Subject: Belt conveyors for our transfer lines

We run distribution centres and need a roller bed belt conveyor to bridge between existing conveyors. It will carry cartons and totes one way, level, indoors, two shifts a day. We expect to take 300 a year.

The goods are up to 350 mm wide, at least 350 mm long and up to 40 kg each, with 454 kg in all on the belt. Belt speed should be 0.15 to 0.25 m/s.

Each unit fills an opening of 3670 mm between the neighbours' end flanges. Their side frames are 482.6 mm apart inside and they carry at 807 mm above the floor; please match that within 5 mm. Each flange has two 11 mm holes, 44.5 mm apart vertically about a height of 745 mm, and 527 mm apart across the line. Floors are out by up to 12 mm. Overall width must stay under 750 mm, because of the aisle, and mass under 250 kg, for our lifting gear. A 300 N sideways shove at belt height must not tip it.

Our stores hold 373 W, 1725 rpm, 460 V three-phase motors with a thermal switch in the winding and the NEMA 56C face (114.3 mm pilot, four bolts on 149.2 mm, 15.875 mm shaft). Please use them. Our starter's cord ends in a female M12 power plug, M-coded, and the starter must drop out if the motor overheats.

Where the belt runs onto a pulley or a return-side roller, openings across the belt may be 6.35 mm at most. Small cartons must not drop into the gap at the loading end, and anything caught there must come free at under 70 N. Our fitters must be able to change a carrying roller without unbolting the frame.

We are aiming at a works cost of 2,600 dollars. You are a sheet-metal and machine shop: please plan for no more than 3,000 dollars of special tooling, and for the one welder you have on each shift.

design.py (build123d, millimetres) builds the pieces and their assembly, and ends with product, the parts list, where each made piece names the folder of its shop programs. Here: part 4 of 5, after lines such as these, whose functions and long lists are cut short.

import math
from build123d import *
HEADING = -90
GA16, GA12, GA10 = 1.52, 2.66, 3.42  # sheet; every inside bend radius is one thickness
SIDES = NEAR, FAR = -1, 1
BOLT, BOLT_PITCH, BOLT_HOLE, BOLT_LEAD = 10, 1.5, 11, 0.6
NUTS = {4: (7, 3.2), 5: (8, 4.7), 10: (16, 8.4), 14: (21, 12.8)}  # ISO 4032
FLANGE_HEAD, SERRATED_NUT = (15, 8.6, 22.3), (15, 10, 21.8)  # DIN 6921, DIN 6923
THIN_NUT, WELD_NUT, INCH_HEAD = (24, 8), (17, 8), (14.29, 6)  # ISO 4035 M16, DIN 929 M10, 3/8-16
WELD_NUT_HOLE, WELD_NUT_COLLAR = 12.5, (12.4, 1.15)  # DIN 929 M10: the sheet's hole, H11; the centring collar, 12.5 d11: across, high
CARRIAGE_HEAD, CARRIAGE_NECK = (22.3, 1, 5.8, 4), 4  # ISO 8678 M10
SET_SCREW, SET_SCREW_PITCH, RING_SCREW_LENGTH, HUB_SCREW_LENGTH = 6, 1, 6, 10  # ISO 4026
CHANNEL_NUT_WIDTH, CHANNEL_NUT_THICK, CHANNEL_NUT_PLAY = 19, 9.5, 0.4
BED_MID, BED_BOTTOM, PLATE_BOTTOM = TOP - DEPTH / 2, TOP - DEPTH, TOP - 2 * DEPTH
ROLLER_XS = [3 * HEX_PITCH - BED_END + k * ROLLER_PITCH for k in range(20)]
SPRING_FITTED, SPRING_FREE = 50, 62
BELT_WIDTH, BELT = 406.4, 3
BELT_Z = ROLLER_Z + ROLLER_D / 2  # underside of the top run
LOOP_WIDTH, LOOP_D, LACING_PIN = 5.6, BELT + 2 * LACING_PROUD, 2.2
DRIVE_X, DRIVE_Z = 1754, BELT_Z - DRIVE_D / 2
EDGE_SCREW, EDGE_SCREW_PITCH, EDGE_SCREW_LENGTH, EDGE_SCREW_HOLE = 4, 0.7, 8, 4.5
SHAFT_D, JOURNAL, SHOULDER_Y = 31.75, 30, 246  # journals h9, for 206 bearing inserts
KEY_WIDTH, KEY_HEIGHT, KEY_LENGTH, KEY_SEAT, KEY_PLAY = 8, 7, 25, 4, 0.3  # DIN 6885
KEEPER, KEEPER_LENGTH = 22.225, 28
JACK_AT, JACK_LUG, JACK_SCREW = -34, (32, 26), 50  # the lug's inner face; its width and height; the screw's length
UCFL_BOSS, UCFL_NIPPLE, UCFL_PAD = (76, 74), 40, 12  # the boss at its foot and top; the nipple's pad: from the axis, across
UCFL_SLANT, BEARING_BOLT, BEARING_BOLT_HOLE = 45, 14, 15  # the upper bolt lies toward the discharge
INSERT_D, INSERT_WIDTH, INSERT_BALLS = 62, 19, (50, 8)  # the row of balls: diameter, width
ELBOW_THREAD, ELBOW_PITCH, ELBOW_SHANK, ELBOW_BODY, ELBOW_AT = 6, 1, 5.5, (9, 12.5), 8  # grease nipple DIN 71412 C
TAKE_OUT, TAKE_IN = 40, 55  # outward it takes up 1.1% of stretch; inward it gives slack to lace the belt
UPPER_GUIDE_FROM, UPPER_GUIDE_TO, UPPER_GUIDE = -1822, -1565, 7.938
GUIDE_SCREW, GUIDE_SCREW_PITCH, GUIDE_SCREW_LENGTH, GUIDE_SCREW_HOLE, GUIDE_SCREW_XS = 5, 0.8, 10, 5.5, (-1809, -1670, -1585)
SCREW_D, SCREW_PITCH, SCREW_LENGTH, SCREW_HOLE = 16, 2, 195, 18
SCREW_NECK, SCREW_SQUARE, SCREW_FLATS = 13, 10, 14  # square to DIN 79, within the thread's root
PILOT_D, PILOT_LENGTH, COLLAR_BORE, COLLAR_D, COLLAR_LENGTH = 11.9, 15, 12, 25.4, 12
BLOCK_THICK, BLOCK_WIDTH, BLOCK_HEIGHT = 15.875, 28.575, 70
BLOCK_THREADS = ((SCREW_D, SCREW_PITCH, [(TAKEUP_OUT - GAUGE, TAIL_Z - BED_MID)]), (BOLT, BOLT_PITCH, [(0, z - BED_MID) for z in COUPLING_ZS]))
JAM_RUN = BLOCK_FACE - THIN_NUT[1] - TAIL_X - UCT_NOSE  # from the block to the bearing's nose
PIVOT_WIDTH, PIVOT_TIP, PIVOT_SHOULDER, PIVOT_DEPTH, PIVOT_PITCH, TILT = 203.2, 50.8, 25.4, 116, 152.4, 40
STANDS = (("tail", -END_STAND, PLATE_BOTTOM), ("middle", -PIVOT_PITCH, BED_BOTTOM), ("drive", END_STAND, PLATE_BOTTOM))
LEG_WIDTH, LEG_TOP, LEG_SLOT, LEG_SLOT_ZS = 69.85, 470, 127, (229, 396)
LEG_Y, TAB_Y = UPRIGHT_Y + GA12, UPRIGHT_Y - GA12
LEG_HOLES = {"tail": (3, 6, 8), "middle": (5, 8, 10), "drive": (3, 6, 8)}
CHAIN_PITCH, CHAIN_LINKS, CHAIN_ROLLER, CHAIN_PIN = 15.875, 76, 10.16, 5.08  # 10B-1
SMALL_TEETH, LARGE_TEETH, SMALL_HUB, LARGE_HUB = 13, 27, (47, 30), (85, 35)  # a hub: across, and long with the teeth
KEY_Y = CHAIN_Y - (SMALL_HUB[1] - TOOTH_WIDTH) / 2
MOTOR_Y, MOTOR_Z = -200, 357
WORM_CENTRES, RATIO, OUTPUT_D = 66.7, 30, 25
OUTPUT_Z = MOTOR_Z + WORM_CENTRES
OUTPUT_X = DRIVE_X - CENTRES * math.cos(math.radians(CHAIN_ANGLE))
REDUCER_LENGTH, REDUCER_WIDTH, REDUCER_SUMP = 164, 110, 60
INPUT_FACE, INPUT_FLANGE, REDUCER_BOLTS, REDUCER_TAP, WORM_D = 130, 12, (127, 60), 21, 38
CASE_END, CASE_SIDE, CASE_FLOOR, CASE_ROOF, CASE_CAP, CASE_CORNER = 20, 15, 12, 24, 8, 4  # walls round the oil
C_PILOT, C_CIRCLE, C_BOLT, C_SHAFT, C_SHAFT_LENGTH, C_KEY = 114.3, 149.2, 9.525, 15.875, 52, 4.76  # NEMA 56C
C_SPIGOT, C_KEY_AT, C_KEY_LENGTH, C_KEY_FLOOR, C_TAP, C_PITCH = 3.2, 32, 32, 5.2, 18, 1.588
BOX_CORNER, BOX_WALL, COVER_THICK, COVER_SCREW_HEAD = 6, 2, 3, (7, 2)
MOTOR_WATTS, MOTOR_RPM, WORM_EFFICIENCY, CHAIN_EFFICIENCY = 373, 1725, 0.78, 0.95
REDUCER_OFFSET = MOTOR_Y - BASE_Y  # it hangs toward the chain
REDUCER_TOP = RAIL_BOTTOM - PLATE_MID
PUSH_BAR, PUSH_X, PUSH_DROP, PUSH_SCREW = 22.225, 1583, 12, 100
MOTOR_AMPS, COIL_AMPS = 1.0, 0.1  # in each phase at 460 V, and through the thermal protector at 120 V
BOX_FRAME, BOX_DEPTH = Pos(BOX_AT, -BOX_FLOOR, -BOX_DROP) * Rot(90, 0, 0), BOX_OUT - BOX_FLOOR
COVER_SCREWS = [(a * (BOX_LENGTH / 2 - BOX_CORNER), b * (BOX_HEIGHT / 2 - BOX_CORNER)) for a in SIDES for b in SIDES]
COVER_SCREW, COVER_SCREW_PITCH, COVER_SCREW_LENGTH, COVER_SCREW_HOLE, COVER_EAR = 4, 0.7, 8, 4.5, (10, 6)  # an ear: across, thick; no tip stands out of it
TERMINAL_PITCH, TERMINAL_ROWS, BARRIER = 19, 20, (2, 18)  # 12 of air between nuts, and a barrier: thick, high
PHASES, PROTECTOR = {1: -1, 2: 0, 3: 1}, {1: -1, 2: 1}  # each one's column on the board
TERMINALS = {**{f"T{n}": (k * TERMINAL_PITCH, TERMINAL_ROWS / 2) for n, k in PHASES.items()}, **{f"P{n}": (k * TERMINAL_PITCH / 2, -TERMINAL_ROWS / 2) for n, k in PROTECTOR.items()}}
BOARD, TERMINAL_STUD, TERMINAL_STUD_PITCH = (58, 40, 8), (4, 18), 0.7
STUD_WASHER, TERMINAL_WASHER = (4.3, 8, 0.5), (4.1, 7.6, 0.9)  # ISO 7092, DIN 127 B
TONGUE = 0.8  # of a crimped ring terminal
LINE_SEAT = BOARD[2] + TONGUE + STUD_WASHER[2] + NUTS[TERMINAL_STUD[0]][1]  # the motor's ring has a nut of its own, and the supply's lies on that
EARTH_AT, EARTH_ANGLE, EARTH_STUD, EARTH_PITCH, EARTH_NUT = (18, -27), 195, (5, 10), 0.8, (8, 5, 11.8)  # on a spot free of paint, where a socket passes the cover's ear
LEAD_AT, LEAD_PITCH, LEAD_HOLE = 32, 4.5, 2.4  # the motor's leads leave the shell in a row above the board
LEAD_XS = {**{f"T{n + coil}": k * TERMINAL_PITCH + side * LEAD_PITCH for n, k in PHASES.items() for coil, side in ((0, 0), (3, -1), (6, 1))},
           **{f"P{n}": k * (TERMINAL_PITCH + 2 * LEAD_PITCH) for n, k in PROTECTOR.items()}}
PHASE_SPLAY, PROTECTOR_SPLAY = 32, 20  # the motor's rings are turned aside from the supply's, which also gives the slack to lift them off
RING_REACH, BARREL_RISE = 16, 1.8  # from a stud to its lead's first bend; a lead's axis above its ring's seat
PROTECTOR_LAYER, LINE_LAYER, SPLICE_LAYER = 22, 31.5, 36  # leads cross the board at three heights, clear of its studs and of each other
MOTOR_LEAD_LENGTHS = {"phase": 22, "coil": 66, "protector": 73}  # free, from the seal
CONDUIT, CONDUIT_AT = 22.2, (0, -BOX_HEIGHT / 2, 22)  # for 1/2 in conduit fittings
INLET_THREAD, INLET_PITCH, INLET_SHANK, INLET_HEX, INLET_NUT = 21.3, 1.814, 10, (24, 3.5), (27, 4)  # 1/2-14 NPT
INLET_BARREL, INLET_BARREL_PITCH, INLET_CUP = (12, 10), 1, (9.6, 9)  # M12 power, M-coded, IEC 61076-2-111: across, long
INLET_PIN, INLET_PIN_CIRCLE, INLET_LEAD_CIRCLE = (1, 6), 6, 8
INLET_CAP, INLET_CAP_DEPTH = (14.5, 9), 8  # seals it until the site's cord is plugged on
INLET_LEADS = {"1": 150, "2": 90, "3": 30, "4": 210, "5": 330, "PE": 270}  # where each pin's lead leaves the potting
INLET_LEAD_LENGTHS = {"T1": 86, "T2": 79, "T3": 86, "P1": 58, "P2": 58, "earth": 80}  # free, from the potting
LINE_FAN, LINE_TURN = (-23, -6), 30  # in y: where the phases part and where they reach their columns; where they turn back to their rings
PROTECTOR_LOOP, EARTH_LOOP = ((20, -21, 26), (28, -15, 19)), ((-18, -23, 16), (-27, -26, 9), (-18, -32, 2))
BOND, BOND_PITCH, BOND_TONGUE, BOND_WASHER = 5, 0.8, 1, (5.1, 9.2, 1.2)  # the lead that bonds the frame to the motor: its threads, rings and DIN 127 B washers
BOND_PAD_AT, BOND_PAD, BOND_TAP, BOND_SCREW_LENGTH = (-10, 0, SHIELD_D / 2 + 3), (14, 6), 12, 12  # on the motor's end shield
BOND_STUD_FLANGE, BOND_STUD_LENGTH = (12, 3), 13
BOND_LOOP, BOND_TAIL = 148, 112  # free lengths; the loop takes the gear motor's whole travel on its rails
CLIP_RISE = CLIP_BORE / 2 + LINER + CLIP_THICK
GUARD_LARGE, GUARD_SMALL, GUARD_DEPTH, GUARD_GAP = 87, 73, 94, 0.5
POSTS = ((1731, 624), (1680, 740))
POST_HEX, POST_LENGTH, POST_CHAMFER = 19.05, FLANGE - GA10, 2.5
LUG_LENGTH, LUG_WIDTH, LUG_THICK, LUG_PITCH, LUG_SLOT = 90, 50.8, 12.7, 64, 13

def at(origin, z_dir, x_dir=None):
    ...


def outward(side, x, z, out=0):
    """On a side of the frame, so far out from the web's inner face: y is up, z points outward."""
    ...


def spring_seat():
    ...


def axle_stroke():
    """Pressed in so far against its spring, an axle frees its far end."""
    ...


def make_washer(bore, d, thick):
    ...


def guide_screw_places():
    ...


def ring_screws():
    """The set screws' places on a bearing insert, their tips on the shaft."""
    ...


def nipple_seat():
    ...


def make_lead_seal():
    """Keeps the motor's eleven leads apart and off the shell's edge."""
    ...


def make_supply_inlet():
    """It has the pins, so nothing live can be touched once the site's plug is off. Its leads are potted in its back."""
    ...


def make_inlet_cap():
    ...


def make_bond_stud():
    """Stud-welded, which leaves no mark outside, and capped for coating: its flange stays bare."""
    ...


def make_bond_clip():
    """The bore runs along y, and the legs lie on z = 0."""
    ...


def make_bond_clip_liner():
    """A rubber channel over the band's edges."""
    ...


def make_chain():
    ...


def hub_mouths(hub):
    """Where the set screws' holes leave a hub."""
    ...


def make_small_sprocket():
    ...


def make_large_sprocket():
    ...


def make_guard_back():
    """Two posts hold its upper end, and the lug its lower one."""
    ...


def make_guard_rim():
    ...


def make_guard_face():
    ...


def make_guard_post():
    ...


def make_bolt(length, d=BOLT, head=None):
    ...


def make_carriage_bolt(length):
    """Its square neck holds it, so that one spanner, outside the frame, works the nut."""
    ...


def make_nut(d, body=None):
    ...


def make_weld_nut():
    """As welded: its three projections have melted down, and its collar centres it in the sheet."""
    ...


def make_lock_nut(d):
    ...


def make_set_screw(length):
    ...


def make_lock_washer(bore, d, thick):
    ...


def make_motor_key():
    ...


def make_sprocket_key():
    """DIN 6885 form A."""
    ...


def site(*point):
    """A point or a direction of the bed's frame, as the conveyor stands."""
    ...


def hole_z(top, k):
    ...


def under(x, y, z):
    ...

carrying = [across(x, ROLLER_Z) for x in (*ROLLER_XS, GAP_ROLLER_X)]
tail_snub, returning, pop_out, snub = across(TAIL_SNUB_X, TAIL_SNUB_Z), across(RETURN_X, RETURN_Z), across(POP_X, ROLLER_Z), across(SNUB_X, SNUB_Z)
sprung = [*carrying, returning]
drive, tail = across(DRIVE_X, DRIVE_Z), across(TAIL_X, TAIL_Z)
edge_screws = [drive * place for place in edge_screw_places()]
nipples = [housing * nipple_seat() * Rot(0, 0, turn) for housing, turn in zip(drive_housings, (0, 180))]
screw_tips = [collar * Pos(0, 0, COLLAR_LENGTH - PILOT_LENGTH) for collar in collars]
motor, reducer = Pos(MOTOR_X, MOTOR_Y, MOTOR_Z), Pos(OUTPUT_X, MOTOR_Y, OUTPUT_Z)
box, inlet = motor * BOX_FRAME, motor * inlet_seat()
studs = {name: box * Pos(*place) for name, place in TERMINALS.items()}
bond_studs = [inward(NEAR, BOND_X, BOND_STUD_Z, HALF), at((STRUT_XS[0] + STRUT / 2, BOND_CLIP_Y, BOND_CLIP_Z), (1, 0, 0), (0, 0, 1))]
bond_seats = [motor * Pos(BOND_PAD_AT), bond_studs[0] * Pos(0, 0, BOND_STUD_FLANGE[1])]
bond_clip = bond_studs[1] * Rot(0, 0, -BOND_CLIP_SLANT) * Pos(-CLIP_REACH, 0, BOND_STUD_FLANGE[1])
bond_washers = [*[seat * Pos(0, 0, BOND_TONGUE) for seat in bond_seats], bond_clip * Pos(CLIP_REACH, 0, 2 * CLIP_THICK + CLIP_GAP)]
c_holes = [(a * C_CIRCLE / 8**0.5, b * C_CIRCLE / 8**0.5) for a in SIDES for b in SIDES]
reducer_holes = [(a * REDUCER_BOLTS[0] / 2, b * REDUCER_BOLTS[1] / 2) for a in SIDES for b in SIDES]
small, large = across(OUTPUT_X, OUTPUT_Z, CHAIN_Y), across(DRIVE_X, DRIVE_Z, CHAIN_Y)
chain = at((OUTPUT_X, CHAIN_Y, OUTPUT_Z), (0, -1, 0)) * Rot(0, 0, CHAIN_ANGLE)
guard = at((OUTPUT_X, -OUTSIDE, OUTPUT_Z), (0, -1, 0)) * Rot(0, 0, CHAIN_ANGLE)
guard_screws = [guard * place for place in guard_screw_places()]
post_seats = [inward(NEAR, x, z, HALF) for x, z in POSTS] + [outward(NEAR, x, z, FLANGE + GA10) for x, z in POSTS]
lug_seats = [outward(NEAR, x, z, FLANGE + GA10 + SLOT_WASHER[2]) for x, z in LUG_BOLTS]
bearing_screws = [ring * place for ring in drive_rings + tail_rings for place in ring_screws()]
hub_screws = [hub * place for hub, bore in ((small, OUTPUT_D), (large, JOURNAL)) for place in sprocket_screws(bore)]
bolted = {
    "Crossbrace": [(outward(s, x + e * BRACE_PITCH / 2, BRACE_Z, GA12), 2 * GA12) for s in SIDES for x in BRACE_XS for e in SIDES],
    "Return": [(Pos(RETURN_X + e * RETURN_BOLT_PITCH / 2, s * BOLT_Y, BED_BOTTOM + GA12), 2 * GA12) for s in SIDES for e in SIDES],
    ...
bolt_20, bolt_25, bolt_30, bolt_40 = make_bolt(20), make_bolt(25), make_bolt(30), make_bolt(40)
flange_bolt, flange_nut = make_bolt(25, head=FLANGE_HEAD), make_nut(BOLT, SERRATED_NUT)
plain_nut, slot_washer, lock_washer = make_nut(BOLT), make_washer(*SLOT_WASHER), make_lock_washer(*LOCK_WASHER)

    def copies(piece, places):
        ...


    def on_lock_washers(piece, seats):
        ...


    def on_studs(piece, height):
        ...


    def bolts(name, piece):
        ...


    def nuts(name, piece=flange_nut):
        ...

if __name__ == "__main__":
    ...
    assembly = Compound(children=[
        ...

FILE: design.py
        box * Pos(0, LEAD_AT) * make_lead_seal(),  # Lead seal-1
        *on_studs(make_washer(*STUD_WASHER), BOARD[2] + TONGUE),  # Stud washer
        *on_studs(make_nut(TERMINAL_STUD[0]), BOARD[2] + TONGUE + STUD_WASHER[2]),  # Stud nut
        *on_studs(make_lock_washer(*TERMINAL_WASHER), LINE_SEAT + TONGUE),  # Terminal lock washer
        *on_studs(make_nut(TERMINAL_STUD[0]), LINE_SEAT + TONGUE + TERMINAL_WASHER[2]),  # Terminal nut
        box * Pos(*EARTH_AT, TONGUE) * make_lock_washer(*BOND_WASHER),  # Earth lock washer-1
        box * Pos(*EARTH_AT, TONGUE + BOND_WASHER[2]) * make_nut(EARTH_STUD[0], EARTH_NUT),  # Earth nut-1
        inlet * make_supply_inlet(),  # Supply inlet-1
        inlet * under(0, 0, -BOX_WALL) * make_nut(INLET_THREAD, INLET_NUT),  # Inlet locknut-1
        inlet * Pos(0, 0, INLET_HEX[1] + INLET_BARREL[1] - INLET_CAP_DEPTH) * make_inlet_cap(),  # Inlet cap-1
        *copies(make_bond_stud(), bond_studs),  # Bond stud
        bond_clip * make_bond_clip(),  # Bond clip-1
        bond_clip * make_bond_clip_liner(),  # Bond clip liner-1
        *copies(make_lock_washer(*BOND_WASHER), bond_washers),  # Bond lock washer
        bond_washers[0] * Pos(0, 0, BOND_WASHER[2]) * make_bolt(BOND_SCREW_LENGTH, BOND),  # Bond screw-1
        *copies(make_nut(BOND), [washer * Pos(0, 0, BOND_WASHER[2]) for washer in bond_washers[1:]]),  # Bond nut
        motor * Pos(C_KEY_AT, 0, C_KEY_FLOOR) * make_motor_key(),  # Motor key-1
        *copies(make_bolt(25.4, C_BOLT, INCH_HEAD), [motor * at((INPUT_FLANGE, y, z), (1, 0, 0)) for y, z in c_holes]),  # Motor bolt
        small * make_small_sprocket(),  # Small sprocket-1
        large * make_large_sprocket(),  # Large sprocket-1
        *copies(make_sprocket_key(), [Pos(x, KEY_Y, z + d / 2 - KEY_SEAT) * Rot(0, 0, 90) for x, z, d in ((OUTPUT_X, OUTPUT_Z, OUTPUT_D), (DRIVE_X, DRIVE_Z, JOURNAL))]),  # Sprocket key
        *copies(make_set_screw(HUB_SCREW_LENGTH), hub_screws),  # Sprocket set screw
        chain * make_chain(),  # Chain-1
        guard * make_guard_back(),  # Guard back-1
        guard * make_guard_rim(),  # Guard rim-1
        guard * Pos(0, 0, GUARD_DEPTH) * make_guard_face(),  # Guard face-1
        *copies(make_guard_post(), [outward(NEAR, x, z, GA10) for x, z in POSTS]),  # Guard post
        *copies(lock_washer, post_seats),  # Post lock washer
        *on_lock_washers(bolt_20, post_seats),  # Post bolt
        *copies(Rot(180, 0, 0) * slot_washer, lug_seats),  # Lug washer
        *copies(lock_washer, lug_seats),  # Lug lock washer
        *on_lock_washers(bolt_20, lug_seats),  # Lug bolt
        *copies(make_bolt(20, head=FLANGE_HEAD), guard_screws),  # Guard screw
        *copies(make_weld_nut(), [place * Pos(0, 0, -GA16 - GA10) * Rot(180, 0, 0) for place in guard_screws]),  # Guard weld nut
        *bolts("Crossbrace", bolt_20),  # Crossbrace bolt
        *nuts("Crossbrace"),  # Crossbrace nut
        *bolts("Return", flange_bolt),  # Return bolt
        *nuts("Return"),  # Return nut
        *bolts("Knee", flange_bolt),  # Knee bolt
        *nuts("Knee"),  # Knee nut
        *bolts("Knee end", bolt_25),  # Knee end bolt
        *nuts("Knee end"),  # Knee end nut
        *bolts("Guide", make_carriage_bolt(40)),  # Guide bolt
        *nuts("Guide"),  # Guide nut
        *bolts("Shelf", flange_bolt),  # Shelf bolt
        *nuts("Shelf"),  # Shelf nut
        *bolts("Coupling", bolt_20),  # Coupling bolt
        *nuts("Coupling"),  # Coupling nut
        *bolts("Butt", bolt_20),  # Butt bolt
        *nuts("Butt"),  # Butt nut
        *bolts("Bearing", make_bolt(40, BEARING_BOLT)),  # Bearing bolt
        *nuts("Bearing", make_lock_nut(BEARING_BOLT)),  # Bearing nut
        *bolts("Snub", make_carriage_bolt(25)),  # Snub bolt
        *nuts("Snub"),  # Snub nut
        *bolts("Pan", bolt_20),  # Pan bolt
        *nuts("Pan"),  # Pan nut
        *bolts("Belt guard", bolt_20),  # Belt guard bolt
        *nuts("Belt guard"),  # Belt guard nut
        *bolts("Stand", make_bolt(30, head=FLANGE_HEAD)),  # Stand bolt
        *nuts("Stand", make_lock_nut(BOLT)),  # Stand nut
        *bolts("Tilt", bolt_30),  # Tilt bolt
        *bolts("Tilt", Rot(180, 0, 0) * slot_washer),  # Tilt washer
        *nuts("Tilt"),  # Tilt nut
        *bolts("Pivot", bolt_30),  # Pivot bolt
        *bolts("Pivot", Rot(180, 0, 0) * slot_washer),  # Pivot washer
        *nuts("Pivot"),  # Pivot nut
        *bolts("Rung", bolt_25),  # Rung bolt
        *nuts("Rung"),  # Rung nut
        *bolts("Leg", bolt_25),  # Leg bolt
        *nuts("Leg", Rot(180, 0, 0) * slot_washer),  # Leg washer
        *nuts("Leg", plain_nut),  # Leg nut
    ])
    assembly.locate(Rot(0, 0, HEADING))

    GREEN, YELLOW, BLACK, ZINC, PLAIN = "#005c2b paint", "#e2b72c paint", "#201c24 paint", "zinc steel", "grey steel"
    FREE_CUTTING = "free-cutting steel 11SMnPb30"
    FLOW, ACROSS, ABOVE = site(1, 0, 0), site(0, 1, 0), site(0, 0, 1)
    HANDS = ((1, NEAR, "Near"), (2, FAR, "Far"))

    def made(name, finish=GREEN, material="mild steel S235", **more):
        return {name: {"folder": name.lower().replace(" ", "_"), "material": material, "finish": finish, **more}}

    def unit(name, material, finish, grams, *threads):
        return {"bought": name, "material": material, "finish": finish, "grams": grams, **({"threads": list(threads)} if threads else {})}

    def thread(d, pitch, start, end, male=False):
        return {"male": male, "d": d, "pitch": pitch, "from": list(start), "to": list(end)}

    def tapped(places, depth, d=SET_SCREW, pitch=SET_SCREW_PITCH):
        return [thread(d, pitch, place.position, (place * Pos(0, 0, -depth)).position) for place in places]

    def joint(name, kind, point, axis, on="frame", **more):
        return {"name": name, "type": kind, "on": on, "moves": name, "at": list(site(point)), "axis": list(axis), **more}

    def some(name, *numbers):
        return [f"{name}-{n}" for n in numbers]

    def batch(n, size):
        """The numbers of the copies in the n-th batch of that size."""
        return range((n - 1) * size + 1, n * size + 1)

    def put(names, way=None, travel=60, **more):
        return {"put": [names] if isinstance(names, str) else names, **({"from": list(way), "travel": travel} if way else {}), **more}

    def bring(names, *moves):
        """The moves lead from its place outward."""
        return put(names, path=[list(move) for move in moves])

    def group(name, *steps):
        return {"group": name, "steps": list(steps)}

    def axis_of(place):
        return site(Plane(place).z_dir)

    def fasten(name, numbers, bolt=(28,), nut=(21,)):
        """Bolt and nut each have a travel along the hole, and the moves by which they get there."""
        way = axis_of(bolted[name][numbers[0] - 1][0])
        return [bring(some(f"{name} bolt", *numbers), way * bolt[0], *bolt[1:]), bring(some(f"{name} nut", *numbers), -way * nut[0], *nut[1:])]

    def along_axes(name, places, travel):
        return [put(f"{name}-{n}", axis_of(place), travel) for n, place in enumerate(places, 1)]

    def lock_bearings(numbers):
        return [bring(f"Bearing set screw-{n}", axis_of(bearing_screws[n - 1]) * 7, ACROSS * 60 * s) for n, s in zip(numbers, (NEAR, NEAR, FAR, FAR))]

    # Each roller: its name, place, tube, axle, family of bearings, and its number in that family.
    rollers = [(f"roller {n}", place, f"Roller tube-{n}", f"Roller axle-{n}", "Roller", n) for n, place in enumerate(carrying, 1)] + [
        ("return roller", returning, "Roller tube-22", "Roller axle-22", "Roller", 22),
        ("tail snub", tail_snub, "Tail snub tube-1", "Tail snub axle-1", "Roller", 23),
        ("drive snub", snub, "Snub tube-1", "Snub axle-1", "Snub", 1),
        ("pop-out roller", pop_out, "Pop out tube-1", "Pop out axle-1", "Roller", 24)]
    sprung_rollers = rollers[:len(sprung)]

    def roller_steps(name, _, shell, bar, family, n):
        bearings = [put([f"{family} bearing cup-{k}", f"{family} bearing race-{k}"], ACROSS * s) for k, s in zip(batch(n, 2), SIDES)]
        if "snub" in name:  # its axle goes in later, through its guard
            return group(name, put(shell), *bearings)
        spring = [] if name == "pop-out roller" else [put(f"Roller washer-{n}", -ACROSS, 110), put(f"Roller spring-{n}", -ACROSS, 110)]
        return group(name, put(bar), *spring, put(shell, -ACROSS, 520), *bearings)

    def pulley_steps(end):
        return [put(f"{end} shell-1"), *[put(f"{end} disc-{n}", ACROSS * s) for n, s, _ in HANDS], put(f"{end} shaft-1", -ACROSS, 540)]

    def tail_side(n, s, hand):
        return [group(f"{hand} tail side", put(f"{hand} tail plate-1"), put(f"Pop out bracket-{n}", ACROSS * -s)),
                put(f"@{hand} tail side", ACROSS * s, 80), *fasten("Knee end", [n]),
                put(f"Take up block-{n}", ACROSS * s), put(some("Block bolt", *batch(n, 2)), FLOW, 25)]

    def take_up_side(n, s, hand):
        return [put([f"Upper guide-{n}", *[f"Take up {part}-{n}" for part in ("housing", "outer ring", "inner ring")]], ACROSS * s), put(some("Guide screw", *batch(n, 3)), ABOVE),
                group(f"{hand} lower guide", put(f"Lower guide-{n}"), put(some("Stop pin", *batch(n, 2)), ABOVE)),
                put(some("Guide spacer", *batch(n, 2)), ACROSS * s), bring(f"@{hand} lower guide", ABOVE * -8, ACROSS * 60 * s),
                *fasten("Guide", [2 * n - 1], bolt=(48, ABOVE * 200)), *fasten("Guide", [2 * n], bolt=(42, ABOVE * 40, FLOW * 60, ABOVE * 150)),
                put(f"Take up collar-{n}", ACROSS * s), put(f"Jam nut-{n}", ACROSS * s), put(f"Take up screw-{n}", FLOW, 140), put(f"Collar pin-{n}", ACROSS * s)]

    def snub_side(n, s, hand):
        return [group(f"{hand} snub plate", put(f"Snub plate-{n}"), put(f"Snub keeper-{n}", ACROSS * s)),
                put(f"@{hand} snub plate", ACROSS * s), *fasten("Snub", batch(n, 2), bolt=(30, ABOVE * -100))]

    def drive_side(n, s, hand):
        posts = [put(some("Guard post", 1, 2), -ACROSS), put(some("Post lock washer", 1, 2), ACROSS), put(some("Post bolt", 1, 2), ACROSS)] if s == NEAR else []
        welded = put("Jack lug-1" if s == FAR else "Bond stud-1", ACROSS)
        return [group(f"{hand} drive side", put(f"{hand} drive plate-1"), welded, put(f"Butt angle-{n}", ACROSS * s), *fasten("Butt", [n]),
                      put([f"Drive bearing {part}-{n}" for part in ("housing", "outer ring", "inner ring")], ACROSS * s), *fasten("Bearing", batch(n, 2), bolt=(45,), nut=(30,)),
                      bring(f"Grease nipple-{n}", axis_of(nipples[n - 1]) * 7, ACROSS * 60 * s), *posts),
                put(f"@{hand} drive side", ACROSS * s, 130), *fasten("Coupling", batch(n, 2), bolt=(22, ACROSS * 60 * s)), *fasten("Shelf", batch(n, 2))]

    def stand_steps(n, name):
        sides = list(zip(batch(n, 2), SIDES))
        welded = [group(f"rung {k}", put(f"Rung-{k}"), *[put(f"Rung tab-{t}", ACROSS * s) for t, s in zip(batch(k, 2), SIDES)]) for k in batch(n, 2)]
        welded += [group(f"leg {k}", put(f"Foot-{k}"), put(f"Leg-{k}", ABOVE)) for k in batch(n, 2)]
        steps = [put(f"Upright-{2 * n}"), *[put(f"@rung {k}", -ACROSS) for k in batch(n, 2)], put(f"Upright-{2 * n - 1}", -ACROSS)]
        inside = (60, FLOW * 150)
        for k, s in sides:
            leg_bolts, leg_nuts = fasten("Leg", batch(k, 3), bolt=inside)
            steps += [put(f"@leg {k}", ACROSS * s), leg_bolts, put(some("Leg washer", *batch(k, 3)), ACROSS * s), leg_nuts,
                      put(f"Pivot plate-{k}", ACROSS * s), put([f"Pivot washer-{k}", f"Tilt washer-{k}"], ACROSS * s),
                      *fasten("Pivot", [k], bolt=(33,), nut=inside), *fasten("Tilt", [k], bolt=(33,), nut=inside)]
        if name == "middle":
            steps += fasten("Rung", [1], nut=inside) + fasten("Rung", [2], nut=inside)
        hung = [step for k, s in sides for step in fasten("Stand", batch(k, 2), bolt=(31, ACROSS * 60 * s), nut=(24, ACROSS * -60 * s, ABOVE * -300))]
        return [*welded, group(f"{name} stand", *steps), put(f"@{name} stand", -ABOVE), *hung]

    def turns(travel):
        return 360 * travel / SCREW_PITCH

    def jam_nuts(backed_off):
        return {f"jam nut {n}": turns(backed_off) for n in (1, 2)}

    def leg_limits(name, top, k):
        """How far a leg goes up and down in its slots, and what stops it. Beyond that it is rebolted, and the rungs move with its bolts."""
        reach = (LEG_SLOT + BOLT_HOLE - BOLT) / 2
        down = (LEG_SLOT_ZS[0] + reach - hole_z(top, LEG_HOLES[name][1]), f"Leg bolt-{3 * k - 1}")
        up = max((LEG_SLOT_ZS[0] - reach - hole_z(top, LEG_HOLES[name][2]), f"Leg bolt-{3 * k}"), (LEG_TOP - top + PIVOT_DEPTH, f"Pivot plate-{k}"))
        return up, down

    def tilt_limits(n, name, x, top):
        """The ends of the arc slot stop a stand; toward the bed, the drive stand's near leg meets the reducer's corner first."""
        limits = [(s * TILT, [f"Tilt bolt-{2 * n}", f"Pivot plate-{2 * n}"]) for s in SIDES]
        if name == "drive":
            back, down = x - OUTPUT_X - REDUCER_LENGTH / 2 + CASE_CORNER, hole_z(top, 1) - MOTOR_Z + REDUCER_SUMP - CASE_CORNER
            meets = math.atan2(back, down) - math.asin((LEG_WIDTH / 2 + CASE_CORNER) / math.hypot(back, down))
            limits[1] = (math.floor(100 * math.degrees(meets)) / 100, [f"Leg-{2 * n - 1}", "Reducer housing-1"])
        return limits

    tilts = {name: tilt_limits(n, name, x, top) for n, (name, x, top) in enumerate(STANDS, 1)}
    in_a_stand = {"Upright": 2, "Rung": 2, "Rung tab": 4, **{f"{name} {part}": size for name, size in (("Tilt", 2), ("Pivot", 2), ("Leg", 6)) for part in ("bolt", "washer", "nut")}}
    legs = [(k, s, name, x, leg_limits(name, top, k)) for n, (name, x, top) in enumerate(STANDS, 1) for k, s in zip(batch(n, 2), SIDES)]

    MOTOR = "three-phase TEFC induction motor, NEMA 56C, 373 W (1/2 hp), 1725 rpm, 230/460 V, with a thermal protector in the winding"
    INLET = "M12 power panel connector, male, M-coded, 5 + PE, 600 V 8 A, IP67, 1/2-14 NPT with locknut and potted AWG16 leads"
    CLIP = "rubber-lined retaining clamp DIN 3016-1, bore 4, band 12, hole 5.3, zinc plated"
    REDUCER = "worm gear reducer 30:1, 2-5/8 in centres, NEMA 56C quill input, output shaft 25, 140 N m"
    LACED_BELT = "conveyor belt PVC 120, 16 in wide, cut to length, with hinged steel lacing clinched on both ends"
    DRIVE_BEARING = "two-bolt flange bearing UCFL206, bore 30, locked by set screws"
    TAIL_BEARING = "take-up bearing unit UCT206, shaft 30, ways 89 apart"
    ROLLER_BEARING = "flanged conveyor roller ball bearing for 1.9 in tube, 7/16 in hexagon bore"
    SNUB_BEARING = "flanged conveyor roller ball bearing for 2-1/2 in tube, 11/16 in hexagon bore"
    FLANGE_BOLTS = {length: unit(f"hex flange bolt M10 x {length}, class 8.8, zinc plated, DIN 6921", "steel, class 8.8", ZINC, grams,
                                 thread(BOLT, BOLT_PITCH, (0, 0, -2 * BOLT_PITCH), (0, 0, -length), True)) for length, grams in ((20, 27.6), (25, 30.1), (30, 32.6))}

    CARRIAGE_BOLTS = {length: unit(f"carriage bolt M10 x {length} with a short square neck, class 8.8, zinc plated, ISO 8678", "steel, class 8.8", ZINC, grams,
                                   thread(BOLT, BOLT_PITCH, (0, 0, -CARRIAGE_NECK - 2 * BOLT_PITCH), (0, 0, -length), True)) for length, grams in ((25, 26), (40, 34))}
    FLANGE_NUT = unit("serrated flange nut M10, class 8, zinc plated, DIN 6923", "steel, class 8", ZINC, 13, thread(BOLT, BOLT_PITCH, (0, 0, 0), (0, 0, SERRATED_NUT[1])))

    reduction = RATIO * LARGE_TEETH / SMALL_TEETH
    pulley_torque = MOTOR_WATTS / (MOTOR_RPM * math.pi / 30) * reduction * WORM_EFFICIENCY * CHAIN_EFFICIENCY  # 95 N m: 1340 N in the belt
    pulley_speed = 6 * MOTOR_RPM / reduction  # 166 degrees a second: 0.21 m/s, 41 ft/min

    def spot(place, *point):
        return list(site((place * Pos(*point)).position))

    def toward(place, *direction):
        return list(site((place * Pos(*direction)).position - place.position))

    def ring_end(copy, d, seat, angle):
        """A crimped ring on its seat; the wire leaves at this angle from the seat's x."""
        return {"on": copy, "by": f"ring M{d}", "at": spot(seat, 0, 0, 0), "out": toward(seat * Rot(0, 0, angle), 1, 0, 0), "row": toward(seat, 0, 0, 1)}

    def board_rings(height, phase_splay=0, protector_splay=0):
        angles = {**{f"T{n}": 90 - phase_splay for n in PHASES}, **{f"P{n}": 90 - k * (90 - protector_splay) for n, k in PROTECTOR.items()}}
        return {name: ring_end("Terminal board-1", TERMINAL_STUD[0], studs[name] * Pos(0, 0, height), angle) for name, angle in angles.items()}

    def in_box(start, length, points, end):
        return [start, length, *[spot(box, *point) for point in points], end]

    def motor_lead(name, kind, end, rise, *bends):
        """It rises straight from its hole in the seal, and is bent by hand from there."""
        return {"via": in_box(f"lead {name}", MOTOR_LEAD_LENGTHS[kind], [(LEAD_XS[name], LEAD_AT, rise), *bends], end), "dressed": True}

    # A nine-lead star winding, connected for 460 V (NEMA MG 1): T1 to T3 go to the lines, and T4-T7, T5-T8 and T6-T9 are crimped together.
    coil_ends = {f"T{n + coil}": f"T{n + 3}-T{n + 6}" for n in PHASES for coil in (3, 6)}
    ring_layer = BOARD[2] + BARREL_RISE
    phase_bend = Vector(0, RING_REACH, ring_layer).rotate(Axis.Z, -PHASE_SPLAY)
    protector_drop = TERMINALS["P2"][1] + (LEAD_XS["P2"] - TERMINALS["P2"][0]) * math.tan(math.radians(PROTECTOR_SPLAY))
    motor_leads = {
        "name": "Motor leads", "after": "Motor case-1",
        "ends": {**{f"lead {name}": {"on": "Motor case-1", "by": "lead", "at": spot(box, x, LEAD_AT), "out": toward(box, 0, 0, 1)} for name, x in LEAD_XS.items()},
                 **{coil_ends[f"T{n + 3}"]: {"by": "splice", "at": spot(box, k * TERMINAL_PITCH, 0, SPLICE_LAYER), "along": toward(box, 0, 1, 0)} for n, k in PHASES.items()},
                 **board_rings(BOARD[2], PHASE_SPLAY, PROTECTOR_SPLAY)},
        "runs": [*[motor_lead(f"T{n}", "phase", f"T{n}", ring_layer, phase_bend + TERMINALS[f"T{n}"]) for n in PHASES],
                 *[motor_lead(name, "coil", splice, SPLICE_LAYER) for name, splice in coil_ends.items()],
                 *[motor_lead(f"P{n}", "protector", f"P{n}", PROTECTOR_LAYER, *[(LEAD_XS[f"P{n}"], protector_drop, z) for z in (PROTECTOR_LAYER, ring_layer)]) for n in PROTECTOR]],
        "wires": [*[[f"L{n}", f"lead T{n}.1", f"T{n}.1", "AWG18 silicone 600 V black", MOTOR_AMPS] for n in PHASES],
                  *[[splice, f"lead {name}.1", f"{splice}.1", "AWG18 silicone 600 V black", MOTOR_AMPS] for name, splice in coil_ends.items()],
                  *[[f"P{n}", f"lead P{n}.1", f"P{n}.1", "AWG18 silicone 600 V red", COIL_AMPS] for n in PROTECTOR]]}
    # The inlet's own leads, trimmed and crimped. All are insulated for 600 V, as the 120 V pair shares the box; earth has the most slack.
    supply_leads = {
        "name": "Supply", "after": "Inlet locknut-1",
        "ends": {"inlet": {"on": "Supply inlet-1", "by": "lead", "at": spot(inlet, 0, 0, -INLET_SHANK), "out": toward(inlet, 0, 0, -1),
                           "pins": {pin: spot(inlet * Rot(0, 0, angle), INLET_LEAD_CIRCLE / 2, 0, -INLET_SHANK) for pin, angle in INLET_LEADS.items()}},
                 **board_rings(LINE_SEAT), "earth": ring_end("Motor case-1", EARTH_STUD[0], box * Pos(*EARTH_AT), EARTH_ANGLE)},
        "runs": [*[{"via": in_box("inlet", INLET_LEAD_LENGTHS[f"T{n}"], [(0, LINE_FAN[0], CONDUIT_AT[2]), *[(k * TERMINAL_PITCH, *bend) for bend in (
                     (LINE_FAN[1], LINE_LAYER), (LINE_TURN, LINE_LAYER), (LINE_TURN, LINE_SEAT + BARREL_RISE))]], f"T{n}"), "dressed": True} for n, k in PHASES.items()],
                 *[in_box("inlet", INLET_LEAD_LENGTHS[f"P{n}"], [(k * x, y, z) for x, y, z in PROTECTOR_LOOP], f"P{n}") for n, k in PROTECTOR.items()],
                 in_box("inlet", INLET_LEAD_LENGTHS["earth"], EARTH_LOOP, "earth")],
        "wires": [*[[f"L{n}", f"inlet.{n}", f"T{n}.1", "AWG16 600 V black", MOTOR_AMPS] for n in PHASES],
                  *[[f"P{n}", f"inlet.{n + 3}", f"P{n}.1", "AWG16 600 V red", COIL_AMPS] for n in PROTECTOR],
                  ["PE", "inlet.PE", "earth.1", "AWG16 600 V green-yellow"]]}
    # The gear motor hangs on coated rails and is slid along them, so its bolts are no earth path to the frame.
    frame_bond = {
        "name": "Frame bond", "after": "Bond clip-1",
        "ends": {"motor": ring_end("Motor case-1", BOND, bond_seats[0], 90), "frame": ring_end("Bond stud-1", BOND, bond_seats[1], 270)},
        "holds": {"clip": {"by": "Bond clip liner-1", "at": spot(bond_clip, 0, 0, CLIP_RISE), "along": toward(bond_clip, 0, 1, 0)}},
        "runs": [["motor", BOND_LOOP, "clip", BOND_TAIL, "frame"]],
        "wires": [["PE", "motor.1", "frame.1", "AWG10 flex 600 V green-yellow"]]}

    product = {
        "name": "Roller bed belt conveyor",
        "yearly": 300,
        "pieces": {
            **{name: entry for piece in (
                "Side channel", "Knee channel", "Coupling plate", "Knee plate", "Crossbrace", "Return bracket", "Near tail plate", "Far tail plate",
                "Pop out bracket", "Lower guide", "Tail guard", "Near drive plate", "Far drive plate", "Butt angle", "Snub plate", "Filler pan", "Pan rib",
                "Snub guard", "Snub guard tab", "Belt guard", "Drive shell", "Drive disc", "Pivot plate", "Upright", "Leg", "Foot", "Rung", "Rung tab", "Cross strut", "Motor rail",
                "Reducer plate", "Return guard", "Tail snub bracket", "Nip guard", "Near nip carrier", "Far nip carrier", "Jack lug") for name, entry in made(piece).items()},
            **made("Roller tube", ZINC, set=True), **made("Pop out tube", ZINC, set=True), **made("Snub tube", ZINC, set=True),
            **made("Roller axle", PLAIN), **made("Snub axle", PLAIN), **made("Pop out axle", PLAIN),
            **made("Tail snub tube", ZINC, set=True, folder="pop_out_tube"), **made("Tail snub axle", PLAIN, folder="pop_out_axle"),
            **made("Roller spring", "steel", "spring steel"),
            **made("Tail shell", "bright steel"), **made("Tail disc", "bright steel"),
            **made("Tail shaft", "steel", "structural steel S355"), **made("Drive shaft", "steel", "structural steel S355"),
            **made("Lagging", "#03301a rubber", "rubber NR"),
            **made("Guide spacer", ZINC, FREE_CUTTING), **made("Take up collar", ZINC, FREE_CUTTING),
            **made("Take up screw", ZINC, "steel C45", threads=[thread(SCREW_D, SCREW_PITCH, (0, 0, PILOT_LENGTH), (0, 0, SCREW_LENGTH - SCREW_FLATS), True)]),
            **made("Take up block", threads=[thread(d, pitch, (x, y, -BLOCK_THICK / 2), (x, y, BLOCK_THICK / 2)) for d, pitch, places in BLOCK_THREADS for x, y in places]),
            **made("Upper guide", threads=tapped(guide_screw_places(), UPPER_GUIDE, GUIDE_SCREW, GUIDE_SCREW_PITCH)),
            **made("Snub keeper", threads=[thread(BOLT, BOLT_PITCH, *[(s * KEEPER_LENGTH / 2, 0, 0) for s in SIDES])]),
            **made("Push bar", threads=[thread(BOLT, BOLT_PITCH, *[(s * PUSH_BAR / 2, REDUCER_OFFSET, -PUSH_DROP) for s in SIDES])]),
            **made("Guard post", ZINC, FREE_CUTTING, threads=[thread(BOLT, BOLT_PITCH, (0, 0, 0), (0, 0, POST_LENGTH))]),
            **made("Guard lug", threads=tapped([Pos(s * LUG_PITCH / 2, 0) for s in SIDES], LUG_THICK, BOLT, BOLT_PITCH)),
            **made("Guard back", YELLOW), **made("Guard rim", YELLOW), **made("Guard face", YELLOW),
            "Belt": unit(LACED_BELT, "soft PVC on polyester fabric", "#3b2d2d rubber", 10500),
            "Belt lacing": unit(LACED_BELT, "steel", PLAIN, 73),
            "Lacing pin": unit(f"steel lacing wire {LACING_PIN} mm, cut to the belt's width", "steel", PLAIN, 12),
            "Lagging screw": {"bought": f"ISO7380 M{EDGE_SCREW}x{EDGE_SCREW_LENGTH}", "finish": GREEN},  # set with thread lock: its head sits on rubber
            "Guide screw": {"bought": f"ISO7380 M{GUIDE_SCREW}x{GUIDE_SCREW_LENGTH}", "finish": GREEN},
            "Roller bearing cup": unit(ROLLER_BEARING, "steel", ZINC, 55),
            "Roller bearing race": unit(ROLLER_BEARING, "steel", "steel", 35),
            "Snub bearing cup": unit(SNUB_BEARING, "steel", ZINC, 110),
            "Snub bearing race": unit(SNUB_BEARING, "steel", "steel", 60),
            "Roller washer": {"bought": "ISO7089 M12"},
            "Take up housing": unit(TAIL_BEARING, "cast iron", GREEN, 900),
            "Take up outer ring": unit(TAIL_BEARING, "bearing steel 100Cr6 with rubber seals", "#5e5238 paint", 260),
            "Take up inner ring": unit(TAIL_BEARING, "bearing steel 100Cr6", "#6f6244 paint", 140, *tapped(ring_screws(), RING_SCREW_LENGTH)),
            "Drive bearing housing": unit(DRIVE_BEARING, "cast iron", GREEN, 620, *tapped([nipple_seat()], UCFL_NIPPLE - INSERT_D / 2, ELBOW_THREAD, ELBOW_PITCH)),
            "Grease nipple": unit("grease nipple M6, DIN 71412 C, 90 degrees", ZINC, ZINC, 8.3, thread(ELBOW_THREAD, ELBOW_PITCH, (0, 0, -ELBOW_SHANK), (0, 0, 0), True)),
            "Drive bearing outer ring": unit(DRIVE_BEARING, "bearing steel 100Cr6 with rubber seals", "bright steel", 170),
            "Drive bearing inner ring": unit(DRIVE_BEARING, "bearing steel 100Cr6", "bright steel", 140, *tapped(ring_screws(), RING_SCREW_LENGTH)),
            "Motor case": unit(MOTOR, "steel", BLACK, 7600, *[thread(C_BOLT, C_PITCH, (0, y, z), (-C_TAP, y, z)) for y, z in c_holes],
                               thread(EARTH_STUD[0], EARTH_PITCH, *[(BOX_FRAME * Pos(*EARTH_AT, z)).position for z in (0, EARTH_STUD[1])], True),
                               *tapped([BOX_FRAME * Pos(x, y, BOX_DEPTH) for x, y in COVER_SCREWS], COVER_EAR[1], COVER_SCREW, COVER_SCREW_PITCH),
                               *tapped([Pos(BOND_PAD_AT)], BOND_TAP, BOND, BOND_PITCH)),
            "Motor rotor": unit(MOTOR, "steel", "steel", 3200),
            "Terminal cover": unit(MOTOR, "steel", BLACK, 70),
            "Cover screw": unit(MOTOR, "steel", BLACK, 1.3, thread(COVER_SCREW, COVER_SCREW_PITCH, (0, 0, 0), (0, 0, -COVER_SCREW_LENGTH), True)),
            "Terminal board": unit(MOTOR, "bakelite with brass studs", "brass", 45,
                                   *[thread(TERMINAL_STUD[0], TERMINAL_STUD_PITCH, (x, y, BOARD[2]), (x, y, TERMINAL_STUD[1]), True) for x, y in TERMINALS.values()]),
            "Lead seal": unit(MOTOR, "silicone", "black rubber", 1.5),
            "Stud washer": unit(MOTOR, "brass", "brass", 0.15),
            **{name: unit(MOTOR, "brass", "brass", 0.8, thread(TERMINAL_STUD[0], TERMINAL_STUD_PITCH, (0, 0, 0), (0, 0, NUTS[TERMINAL_STUD[0]][1]))) for name in ("Stud nut", "Terminal nut")},
            "Terminal lock washer": unit("spring lock washer M4, DIN 127 B, 4.1 x 7.6 x 0.9", ZINC, ZINC, 0.19),
            "Earth nut": unit(MOTOR, "brass", "brass", 2, thread(EARTH_STUD[0], EARTH_PITCH, (0, 0, 0), (0, 0, EARTH_NUT[1]))),
            "Supply inlet": unit(INLET, "brass, nickel plated", "nickel", 30, thread(INLET_THREAD, INLET_PITCH, (0, 0, 0), (0, 0, -INLET_SHANK), True),
                                 thread(INLET_BARREL[0], INLET_BARREL_PITCH, (0, 0, INLET_HEX[1]), (0, 0, INLET_HEX[1] + INLET_BARREL[1]), True)),
            "Inlet locknut": unit(INLET, "brass, nickel plated", "nickel", 9, thread(INLET_THREAD, INLET_PITCH, (0, 0, 0), (0, 0, INLET_NUT[1]))),
            "Inlet cap": unit("sealing cap for a male M12 connector, IP67, black nylon", "PA6", "black", 0.7, thread(INLET_BARREL[0], INLET_BARREL_PITCH, (0, 0, 0), (0, 0, INLET_CAP_DEPTH))),
            "Bond stud": unit("earthing weld stud M5 x 13 with a 12 mm contact flange, steel 4.8, tin plated", "mild steel S235", "tin", 4,
                              thread(BOND, BOND_PITCH, (0, 0, BOND_STUD_FLANGE[1]), (0, 0, BOND_STUD_LENGTH), True)),
            "Bond clip": unit(CLIP, ZINC, ZINC, 3.5),
            "Bond clip liner": unit(CLIP, "rubber", "black rubber", 0.6),
            **{f"{name} lock washer": unit("spring lock washer M5, DIN 127 B, 5.1 x 9.2 x 1.2", ZINC, ZINC, 0.4) for name in ("Earth", "Bond")},
            "Bond screw": {"bought": f"ISO4017 M{BOND}x{BOND_SCREW_LENGTH}"},
            "Bond nut": {"bought": f"ISO4032 M{BOND}"},
            "Reducer housing": unit(REDUCER, "cast iron", BLACK, 12500, *[thread(BOLT, BOLT_PITCH, (x, y, REDUCER_TOP - OUTPUT_Z), (x, y, REDUCER_TOP - OUTPUT_Z - REDUCER_TAP)) for x, y in reducer_holes]),
            "Reducer worm": unit(REDUCER, "case-hardening steel", "steel", 1400),
            "Reducer output": unit(REDUCER, "steel and bronze", "steel", 2200),
            "Motor key": unit("square parallel key 3/16 x 1-1/4 in, steel C45", "steel C45", "steel", 6),
            "Motor bolt": unit("hexagon bolt 3/8-16 x 1 in, grade 5, zinc plated", "steel", ZINC, 22, thread(C_BOLT, C_PITCH, (0, 0, 0), (0, 0, -25.4), True)),
            "Small sprocket": unit(f"sprocket 10B-1, {SMALL_TEETH} teeth, bore 25, keyway 8", "steel C45", "steel", 390, *tapped(hub_mouths(SMALL_HUB), (SMALL_HUB[0] - OUTPUT_D) / 2)),
            "Large sprocket": unit(f"sprocket 10B-1, {LARGE_TEETH} teeth, bore 30, keyway 8", "steel C45", "steel", 1930, *tapped(hub_mouths(LARGE_HUB), (LARGE_HUB[0] - JOURNAL) / 2)),
            "Sprocket key": unit("parallel key DIN6885 A 8 x 7 x 25, steel C45", "steel C45", "bright steel", 10.2),
            "Chain": unit(f"roller chain 10B-1, {CHAIN_LINKS} pitches with a connecting link", "steel", "steel", 1147),
            "Sprocket set screw": {"bought": "ISO4026 M6x10"},
            "Bearing set screw": {"bought": "ISO4026 M6x6"},
            "Collar pin": unit("slotted spring pin ISO 8752 4 x 24, heavy duty, 11.24 kN", "spring steel", "oiled spring steel", 1.4),
            "Stop pin": unit("slotted spring pin ISO 8752 5 x 24, heavy duty, 17.54 kN", "spring steel", "oiled spring steel", 2.2),
            "Jack screw": {"bought": f"ISO4017 M10x{JACK_SCREW}"},
            "Jack nut": {"bought": "ISO4032 M10"},
            "Snub bolt": CARRIAGE_BOLTS[25],
            "Guide bolt": CARRIAGE_BOLTS[40],
            "Jam nut": {"bought": "ISO4035 M16"},
            "Strut screw": {"bought": "ISO4762 M10x25"},
            "Rail screw": {"bought": "ISO4762 M10x25"},
            "Push screw": {"bought": f"ISO4017 M10x{PUSH_SCREW}"},
            "Push screw nut": {"bought": "ISO4032 M10"},
            **{f"{name} lock washer": unit("split spring lock washer for M10, DIN 127 B, zinc plated", "spring steel", ZINC, 2.9) for name in ("Reducer", "Base", "Post", "Lug")},
            **{name: unit(f"strut channel nut M10, {coat}", "steel", finish, 40, thread(BOLT, BOLT_PITCH, (0, 0, 0), (0, 0, CHANNEL_NUT_THICK)))
               for name, coat, finish in (("Rail nut", "painted", GREEN), ("Channel nut", "zinc plated", ZINC))},
            "Guard screw": FLANGE_BOLTS[20],
            "Guard weld nut": unit("hexagon weld nut DIN 929 M10, plain", "mild steel S235", "steel", 10, thread(BOLT, BOLT_PITCH, (0, 0, -WELD_NUT_COLLAR[1]), (0, 0, WELD_NUT[1]))),
            "Bearing bolt": {"bought": "ISO4017 M14x40"},
            "Bearing nut": {"bought": "ISO7040 M14"},
            "Leg nut": {"bought": "ISO4032 M10"},
            "Stand bolt": FLANGE_BOLTS[30],
            "Stand nut": {"bought": "ISO7040 M10"},
            **{f"{name} bolt": {"bought": "ISO4017 M10x20"} for name in ("Crossbrace", "Coupling", "Butt", "Pan", "Belt guard", "Block", "Post", "Lug")},
            **{f"{name} bolt": {"bought": "ISO4017 M10x25"} for name in ("Knee end", "Rung", "Leg", "Base", "Reducer")},
            **{f"{name} bolt": {"bought": "ISO4017 M10x30"} for name in ("Tilt", "Pivot")},
            "Push bar bolt": {"bought": "ISO4017 M10x40"},
            **{f"{name} bolt": FLANGE_BOLTS[25] for name in ("Return", "Knee", "Shelf")},
            **{f"{name} nut": FLANGE_NUT for name in (*bolted, "Strut") if name not in ("Bearing", "Leg", "Stand")},
            **{f"{name} washer": unit("flat washer 3/8 in USS, 11.1 x 25.4 x 2, zinc plated", "steel", ZINC, 6.4) for name in ("Tilt", "Pivot", "Leg", "Lug")},
        },
        "bodies": {
            "frame": ["Side channel-1"],
            "drive pulley": ["Drive shaft-1", "Drive shell-1", "Lagging-1", "Large sprocket-1", "Sprocket key-2", *some("Drive disc", 1, 2), *some("Lagging screw", *batch(1, len(edge_screws))),
                             *some("Drive bearing inner ring", 1, 2), *some("Bearing set screw", *batch(1, 4)), *some("Sprocket set screw", 3, 4)],
            "reducer output": ["Reducer output-1", "Small sprocket-1", "Sprocket key-1", *some("Sprocket set screw", 1, 2)],
            "motor": ["Motor rotor-1", "Motor key-1", "Reducer worm-1"],
            "take-up": [*some("Take up housing", 1, 2), *some("Take up outer ring", 1, 2), "Nip guard-1", "Near nip carrier-1", "Far nip carrier-1"],
            "tail pulley": ["Tail shaft-1", "Tail shell-1", *some("Tail disc", 1, 2), *some("Take up inner ring", 1, 2), *some("Bearing set screw", *batch(2, 4))],
            **{f"take-up screw {n}": [f"Take up screw-{n}", f"Take up collar-{n}", f"Collar pin-{n}"] for n in (1, 2)},
            **{f"jam nut {n}": [f"Jam nut-{n}"] for n in (1, 2)},
            "pop-out axle": ["Pop out axle-1", *some("Roller bearing race", *batch(24, 2))],
            **{f"{name} axle": [bar, f"{family} washer-{n}"] for name, _, _, bar, family, n in sprung_rollers},
            **{name: [shell, *some(f"{family} bearing cup", *batch(n, 2))] for name, _, shell, _, family, n in rollers},
            **{f"{name} stand": [copy for piece, size in in_a_stand.items() for copy in some(piece, *batch(n, size))]
               + (some("Rung bolt", 1, 2) + some("Rung nut", 1, 2)) * (name == "middle") for n, (name, _, _) in enumerate(STANDS, 1)},
            **{f"leg {k}": [f"Leg-{k}", f"Foot-{k}"] for k, *_ in legs},
        },
        "joins": [
            *[[f"Coupling plate-{k}", f"Side channel-{n}", "weld"] for n in (1, 2) for k in batch(n, 2)],  # MIG fillets, inside along web and flanges
            *[[f"Knee plate-{n}", f"Knee channel-{n}", "weld"] for n in (1, 2)],
            *[[f"Pop out bracket-{n}", f"{hand} tail plate-1", "weld"] for n, _, hand in HANDS],
            *[[f"{hand} nip carrier-1", "Nip guard-1", "weld"] for _, _, hand in HANDS],
            *[[bracket, "Tail guard-1", "weld"] for bracket in some("Tail snub bracket", 1, 2)],
            *[[f"Snub keeper-{n}", f"Snub plate-{n}", "weld"] for n in (1, 2)],
            ["Jack lug-1", "Far drive plate-1", "weld"],
            ["Bond stud-1", "Near drive plate-1", "weld"], ["Bond stud-2", "Cross strut-1", "weld"],  # short-cycle stud welds, before coating
            *[[f"{end} disc-{n}", f"{end} {piece}-1", "weld"] for end in ("Drive", "Tail") for n in (1, 2) for piece in ("shaft", "shell")],
            *[[f"Rung tab-{t}", f"Rung-{k}", "weld"] for k in batch(1, 6) for t in batch(k, 2)],
            *[[f"Foot-{k}", f"Leg-{k}", "weld"] for k in batch(1, 6)],
            *[[tab, "Snub guard-1", "weld"] for tab in some("Snub guard tab", 1, 2)],
            ["Pan rib-1", "Filler pan-1", "weld"],  # staggered stitches, so that the pan stays flat
            ["Guard lug-1", "Reducer plate-1", "weld"],
            ["Guard face-1", "Guard rim-1", "weld"],  # TIG, dressed smooth
            *[[nut, "Guard back-1", "weld"] for nut in some("Guard weld nut", *batch(1, 4))],  # projection welds
            ["Lagging-1", "Drive shell-1", "glue"],  # two-part cold-bonding cement on the blasted, primed shell
            *[[row, "Belt-1", "crimp"] for row in some("Belt lacing", 1, 2)],  # clinched in a lacer
            *[["Lacing pin-1", row, "crimp"] for row in some("Belt lacing", 1, 2)],  # the outermost loops are pinched
            *[[f"{family} bearing cup-{k}", shell, "crimp"] for _, _, shell, _, family, n in rollers for k in batch(n, 2)],  # pressed in and swaged
            *[[f"Collar pin-{n}", f"Take up screw-{n}", "press"] for n in (1, 2)],
            *[[f"Stop pin-{k}", f"Lower guide-{n}", "press"] for n in (1, 2) for k in batch(n, 2)],
        ],
        "joints": [
            joint("drive pulley", "hinge", (DRIVE_X, 0, DRIVE_Z), ACROSS),
            joint("reducer output", "hinge", reducer.position, ACROSS),
            joint("motor", "hinge", motor.position, FLOW),
            joint("take-up", "slide", tail.position, -FLOW, range=[-TAKE_IN, TAKE_OUT], after=jam_nuts(TAKE_IN + 1), holds_by=["Jam nut-1", "Take up block-1"]),
            joint("tail pulley", "hinge", tail.position, ACROSS, on="take-up"),
            *[joint(f"take-up screw {n}", "hinge", tip.position, -FLOW, on="take-up") for n, tip in enumerate(screw_tips, 1)],
            *[joint(f"jam nut {n}", "screw", tip.position, -FLOW, on=f"take-up screw {n}", pitch=SCREW_PITCH, range=[0, turns(JAM_RUN)],
                    holds_by=[f"Jam nut-{n}", f"Take up block-{n}"]) for n, tip in enumerate(screw_tips, 1)],
            joint("pop-out axle", "slide", pop_out.position, ABOVE, range=[0, 60], loose=True),
            *[joint(name, "hinge", place.position, ACROSS, on="pop-out axle" if place is pop_out else "frame") for name, place, *_ in rollers],
            *[joint(f"{name} axle", "slide", place.position, -ACROSS, range=[0, axle_stroke()]) for name, place, *_ in sprung_rollers],
            *[joint(f"{name} stand", "hinge", (x, 0, hole_z(top, 1)), ACROSS, range=[end for end, _ in tilts[name]], holds_by=[f"Upright-{2 * n}", f"Pivot plate-{2 * n}"],
                    after={f"leg {k}": down[0] for k, _, stand, _, (_, down) in legs if stand == name}) for n, (name, x, top) in enumerate(STANDS, 1)],
            # A leg's range is that of its slots; rebolted, with the rungs moved to suit, the legs raise the belt from 807 to about 1020
            *[joint(f"leg {k}", "slide", (x, s * LEG_Y, LEG_SLOT_ZS[0]), -ABOVE, on=f"{name} stand", range=[up[0], down[0]], holds_by=[f"Upright-{k}", f"Leg-{k}"])
              for k, s, name, x, (up, down) in legs],
        ],
        "stops": [
            *[{"joint": "take-up", "at": end, "between": ["Take up housing-1", pin]} for end, pin in zip((TAKE_OUT, -TAKE_IN), some("Stop pin", 1, 2))],
            *[{"joint": f"jam nut {n}", "at": turns(end), "between": [f"Jam nut-{n}", f"Take up {stop}-{n}"]} for n in (1, 2) for end, stop in ((0, "block"), (JAM_RUN, "housing"))],
            *[{"joint": f"{name} axle", "at": end, "between": [bar, f"{family} bearing race-{k}"]}
              for name, _, _, bar, family, n in sprung_rollers for k, end in zip(batch(n, 2), (axle_stroke(), 0))],
            *[{"joint": f"{name} stand", "at": end, "between": pair} for name, limits in tilts.items() for end, pair in limits],
            *[{"joint": f"leg {k}", "at": end, "between": [f"Leg-{k}", stop]} for k, *_, limits in legs for end, stop in limits],
        ],
        "couples": [
            {"follows": "reducer output", "drive": "drive pulley", "between": ["Small sprocket-1", "Large sprocket-1"], "belt": "Chain-1"},
            {"follows": "motor", "drive": "reducer output", "ratio": RATIO, "between": ["Reducer worm-1", "Reducer output-1"], "unit": True},
            {"follows": "tail pulley", "drive": "drive pulley", "between": ["Tail shell-1", "Lagging-1"], "belt": "Belt-1"},
            *[{"follows": name, "drive": "drive pulley", "between": [shell, "Lagging-1"], "belt": "Belt-1", "crossed": place.position.Z < BED_BOTTOM}
              for name, place, shell, *_ in rollers[:-1]],  # those under the return run turn the other way
            *[{"follows": f"take-up screw {n}", "drive": "take-up", "ratio": turns(1), "between": [f"Take up screw-{n}", f"Take up block-{n}"]} for n in (1, 2)],
        ],
        "springs": [{"copy": f"{family} spring-{n}", **{end: [body, list(site((place * Pos(0, 0, spring_seat() + z)).position))] for end, body, z in (
            ("from", f"{name} axle", 0), ("to", "frame", SPRING_FITTED))}} for name, place, _, _, family, n in sprung_rollers],
        "drives": [{"joint": "drive pulley", "by": ["Motor case-1", "Motor rotor-1"], "rated": int(pulley_torque), "peak": int(2 * pulley_torque), "speed": int(pulley_speed), "brake": False}],
        "stands": False, "mounted": some("Foot", *batch(1, 6)),  # anchored to the floor on site
        "tools": [{"on": "Belt-1", "at": list(site(0, 0, BELT_Z + BELT)), "payload_kg": 454}],  # the goods are spread along the belt
        "carries": [{"on": some("Roller tube", *batch(1, len(ROLLER_XS))), "newtons": 4450}],
        "fills": [{"in": "Reducer housing-1", "of": "mineral oil", "litres": 0.8}],  # compounded worm gear oil ISO VG 460, up to the level plug
        # Supply: 460 V, three phases and earth, 60 Hz, 1.0 A, from the site's starter, which stands apart (lockable disconnect, 3 A time-delay fuses,
        # contactor, overload relay at 1.0 A, start, stop and emergency stop). Its cord plugs onto the inlet under the terminal box: pins 1 to 3 are L1 to L3,
        # and pins 4 and 5 take the contactor's 120 V, 0.1 A coil circuit through the thermal protector. The motor is the only load; there is no valve or brake.
        "harnesses": [motor_leads, supply_leads, frame_bond],
        "order": [
            *[roller_steps(*roller) for roller in rollers],  # an axle's ears are staked before its washer goes on, not after fitting
            *[group(f"{hand} channel", put(f"Side channel-{n}"), *[put(f"Coupling plate-{k}", FLOW * e) for k, e in zip(batch(n, 2), SIDES)]) for n, _, hand in HANDS],
            *[group(f"{hand} knee", put(f"Knee channel-{n}"), put(f"Knee plate-{n}", -FLOW)) for n, _, hand in HANDS],
            group("tail pulley", *pulley_steps("Tail")),

            group("drive pulley", *pulley_steps("Drive"), put("Lagging-1", ACROSS, 540), *along_axes("Lagging screw", edge_screws, 20)),
            # The bed, on trestles
            put("@Far channel"), put(some("Crossbrace", *batch(1, 4)), -ACROSS), *fasten("Crossbrace", batch(2, 8)),
            *[put(f"@roller {n}", -ACROSS) for n in batch(1, len(ROLLER_XS))],
            put("@Near channel", -ACROSS), *fasten("Crossbrace", batch(1, 8)),
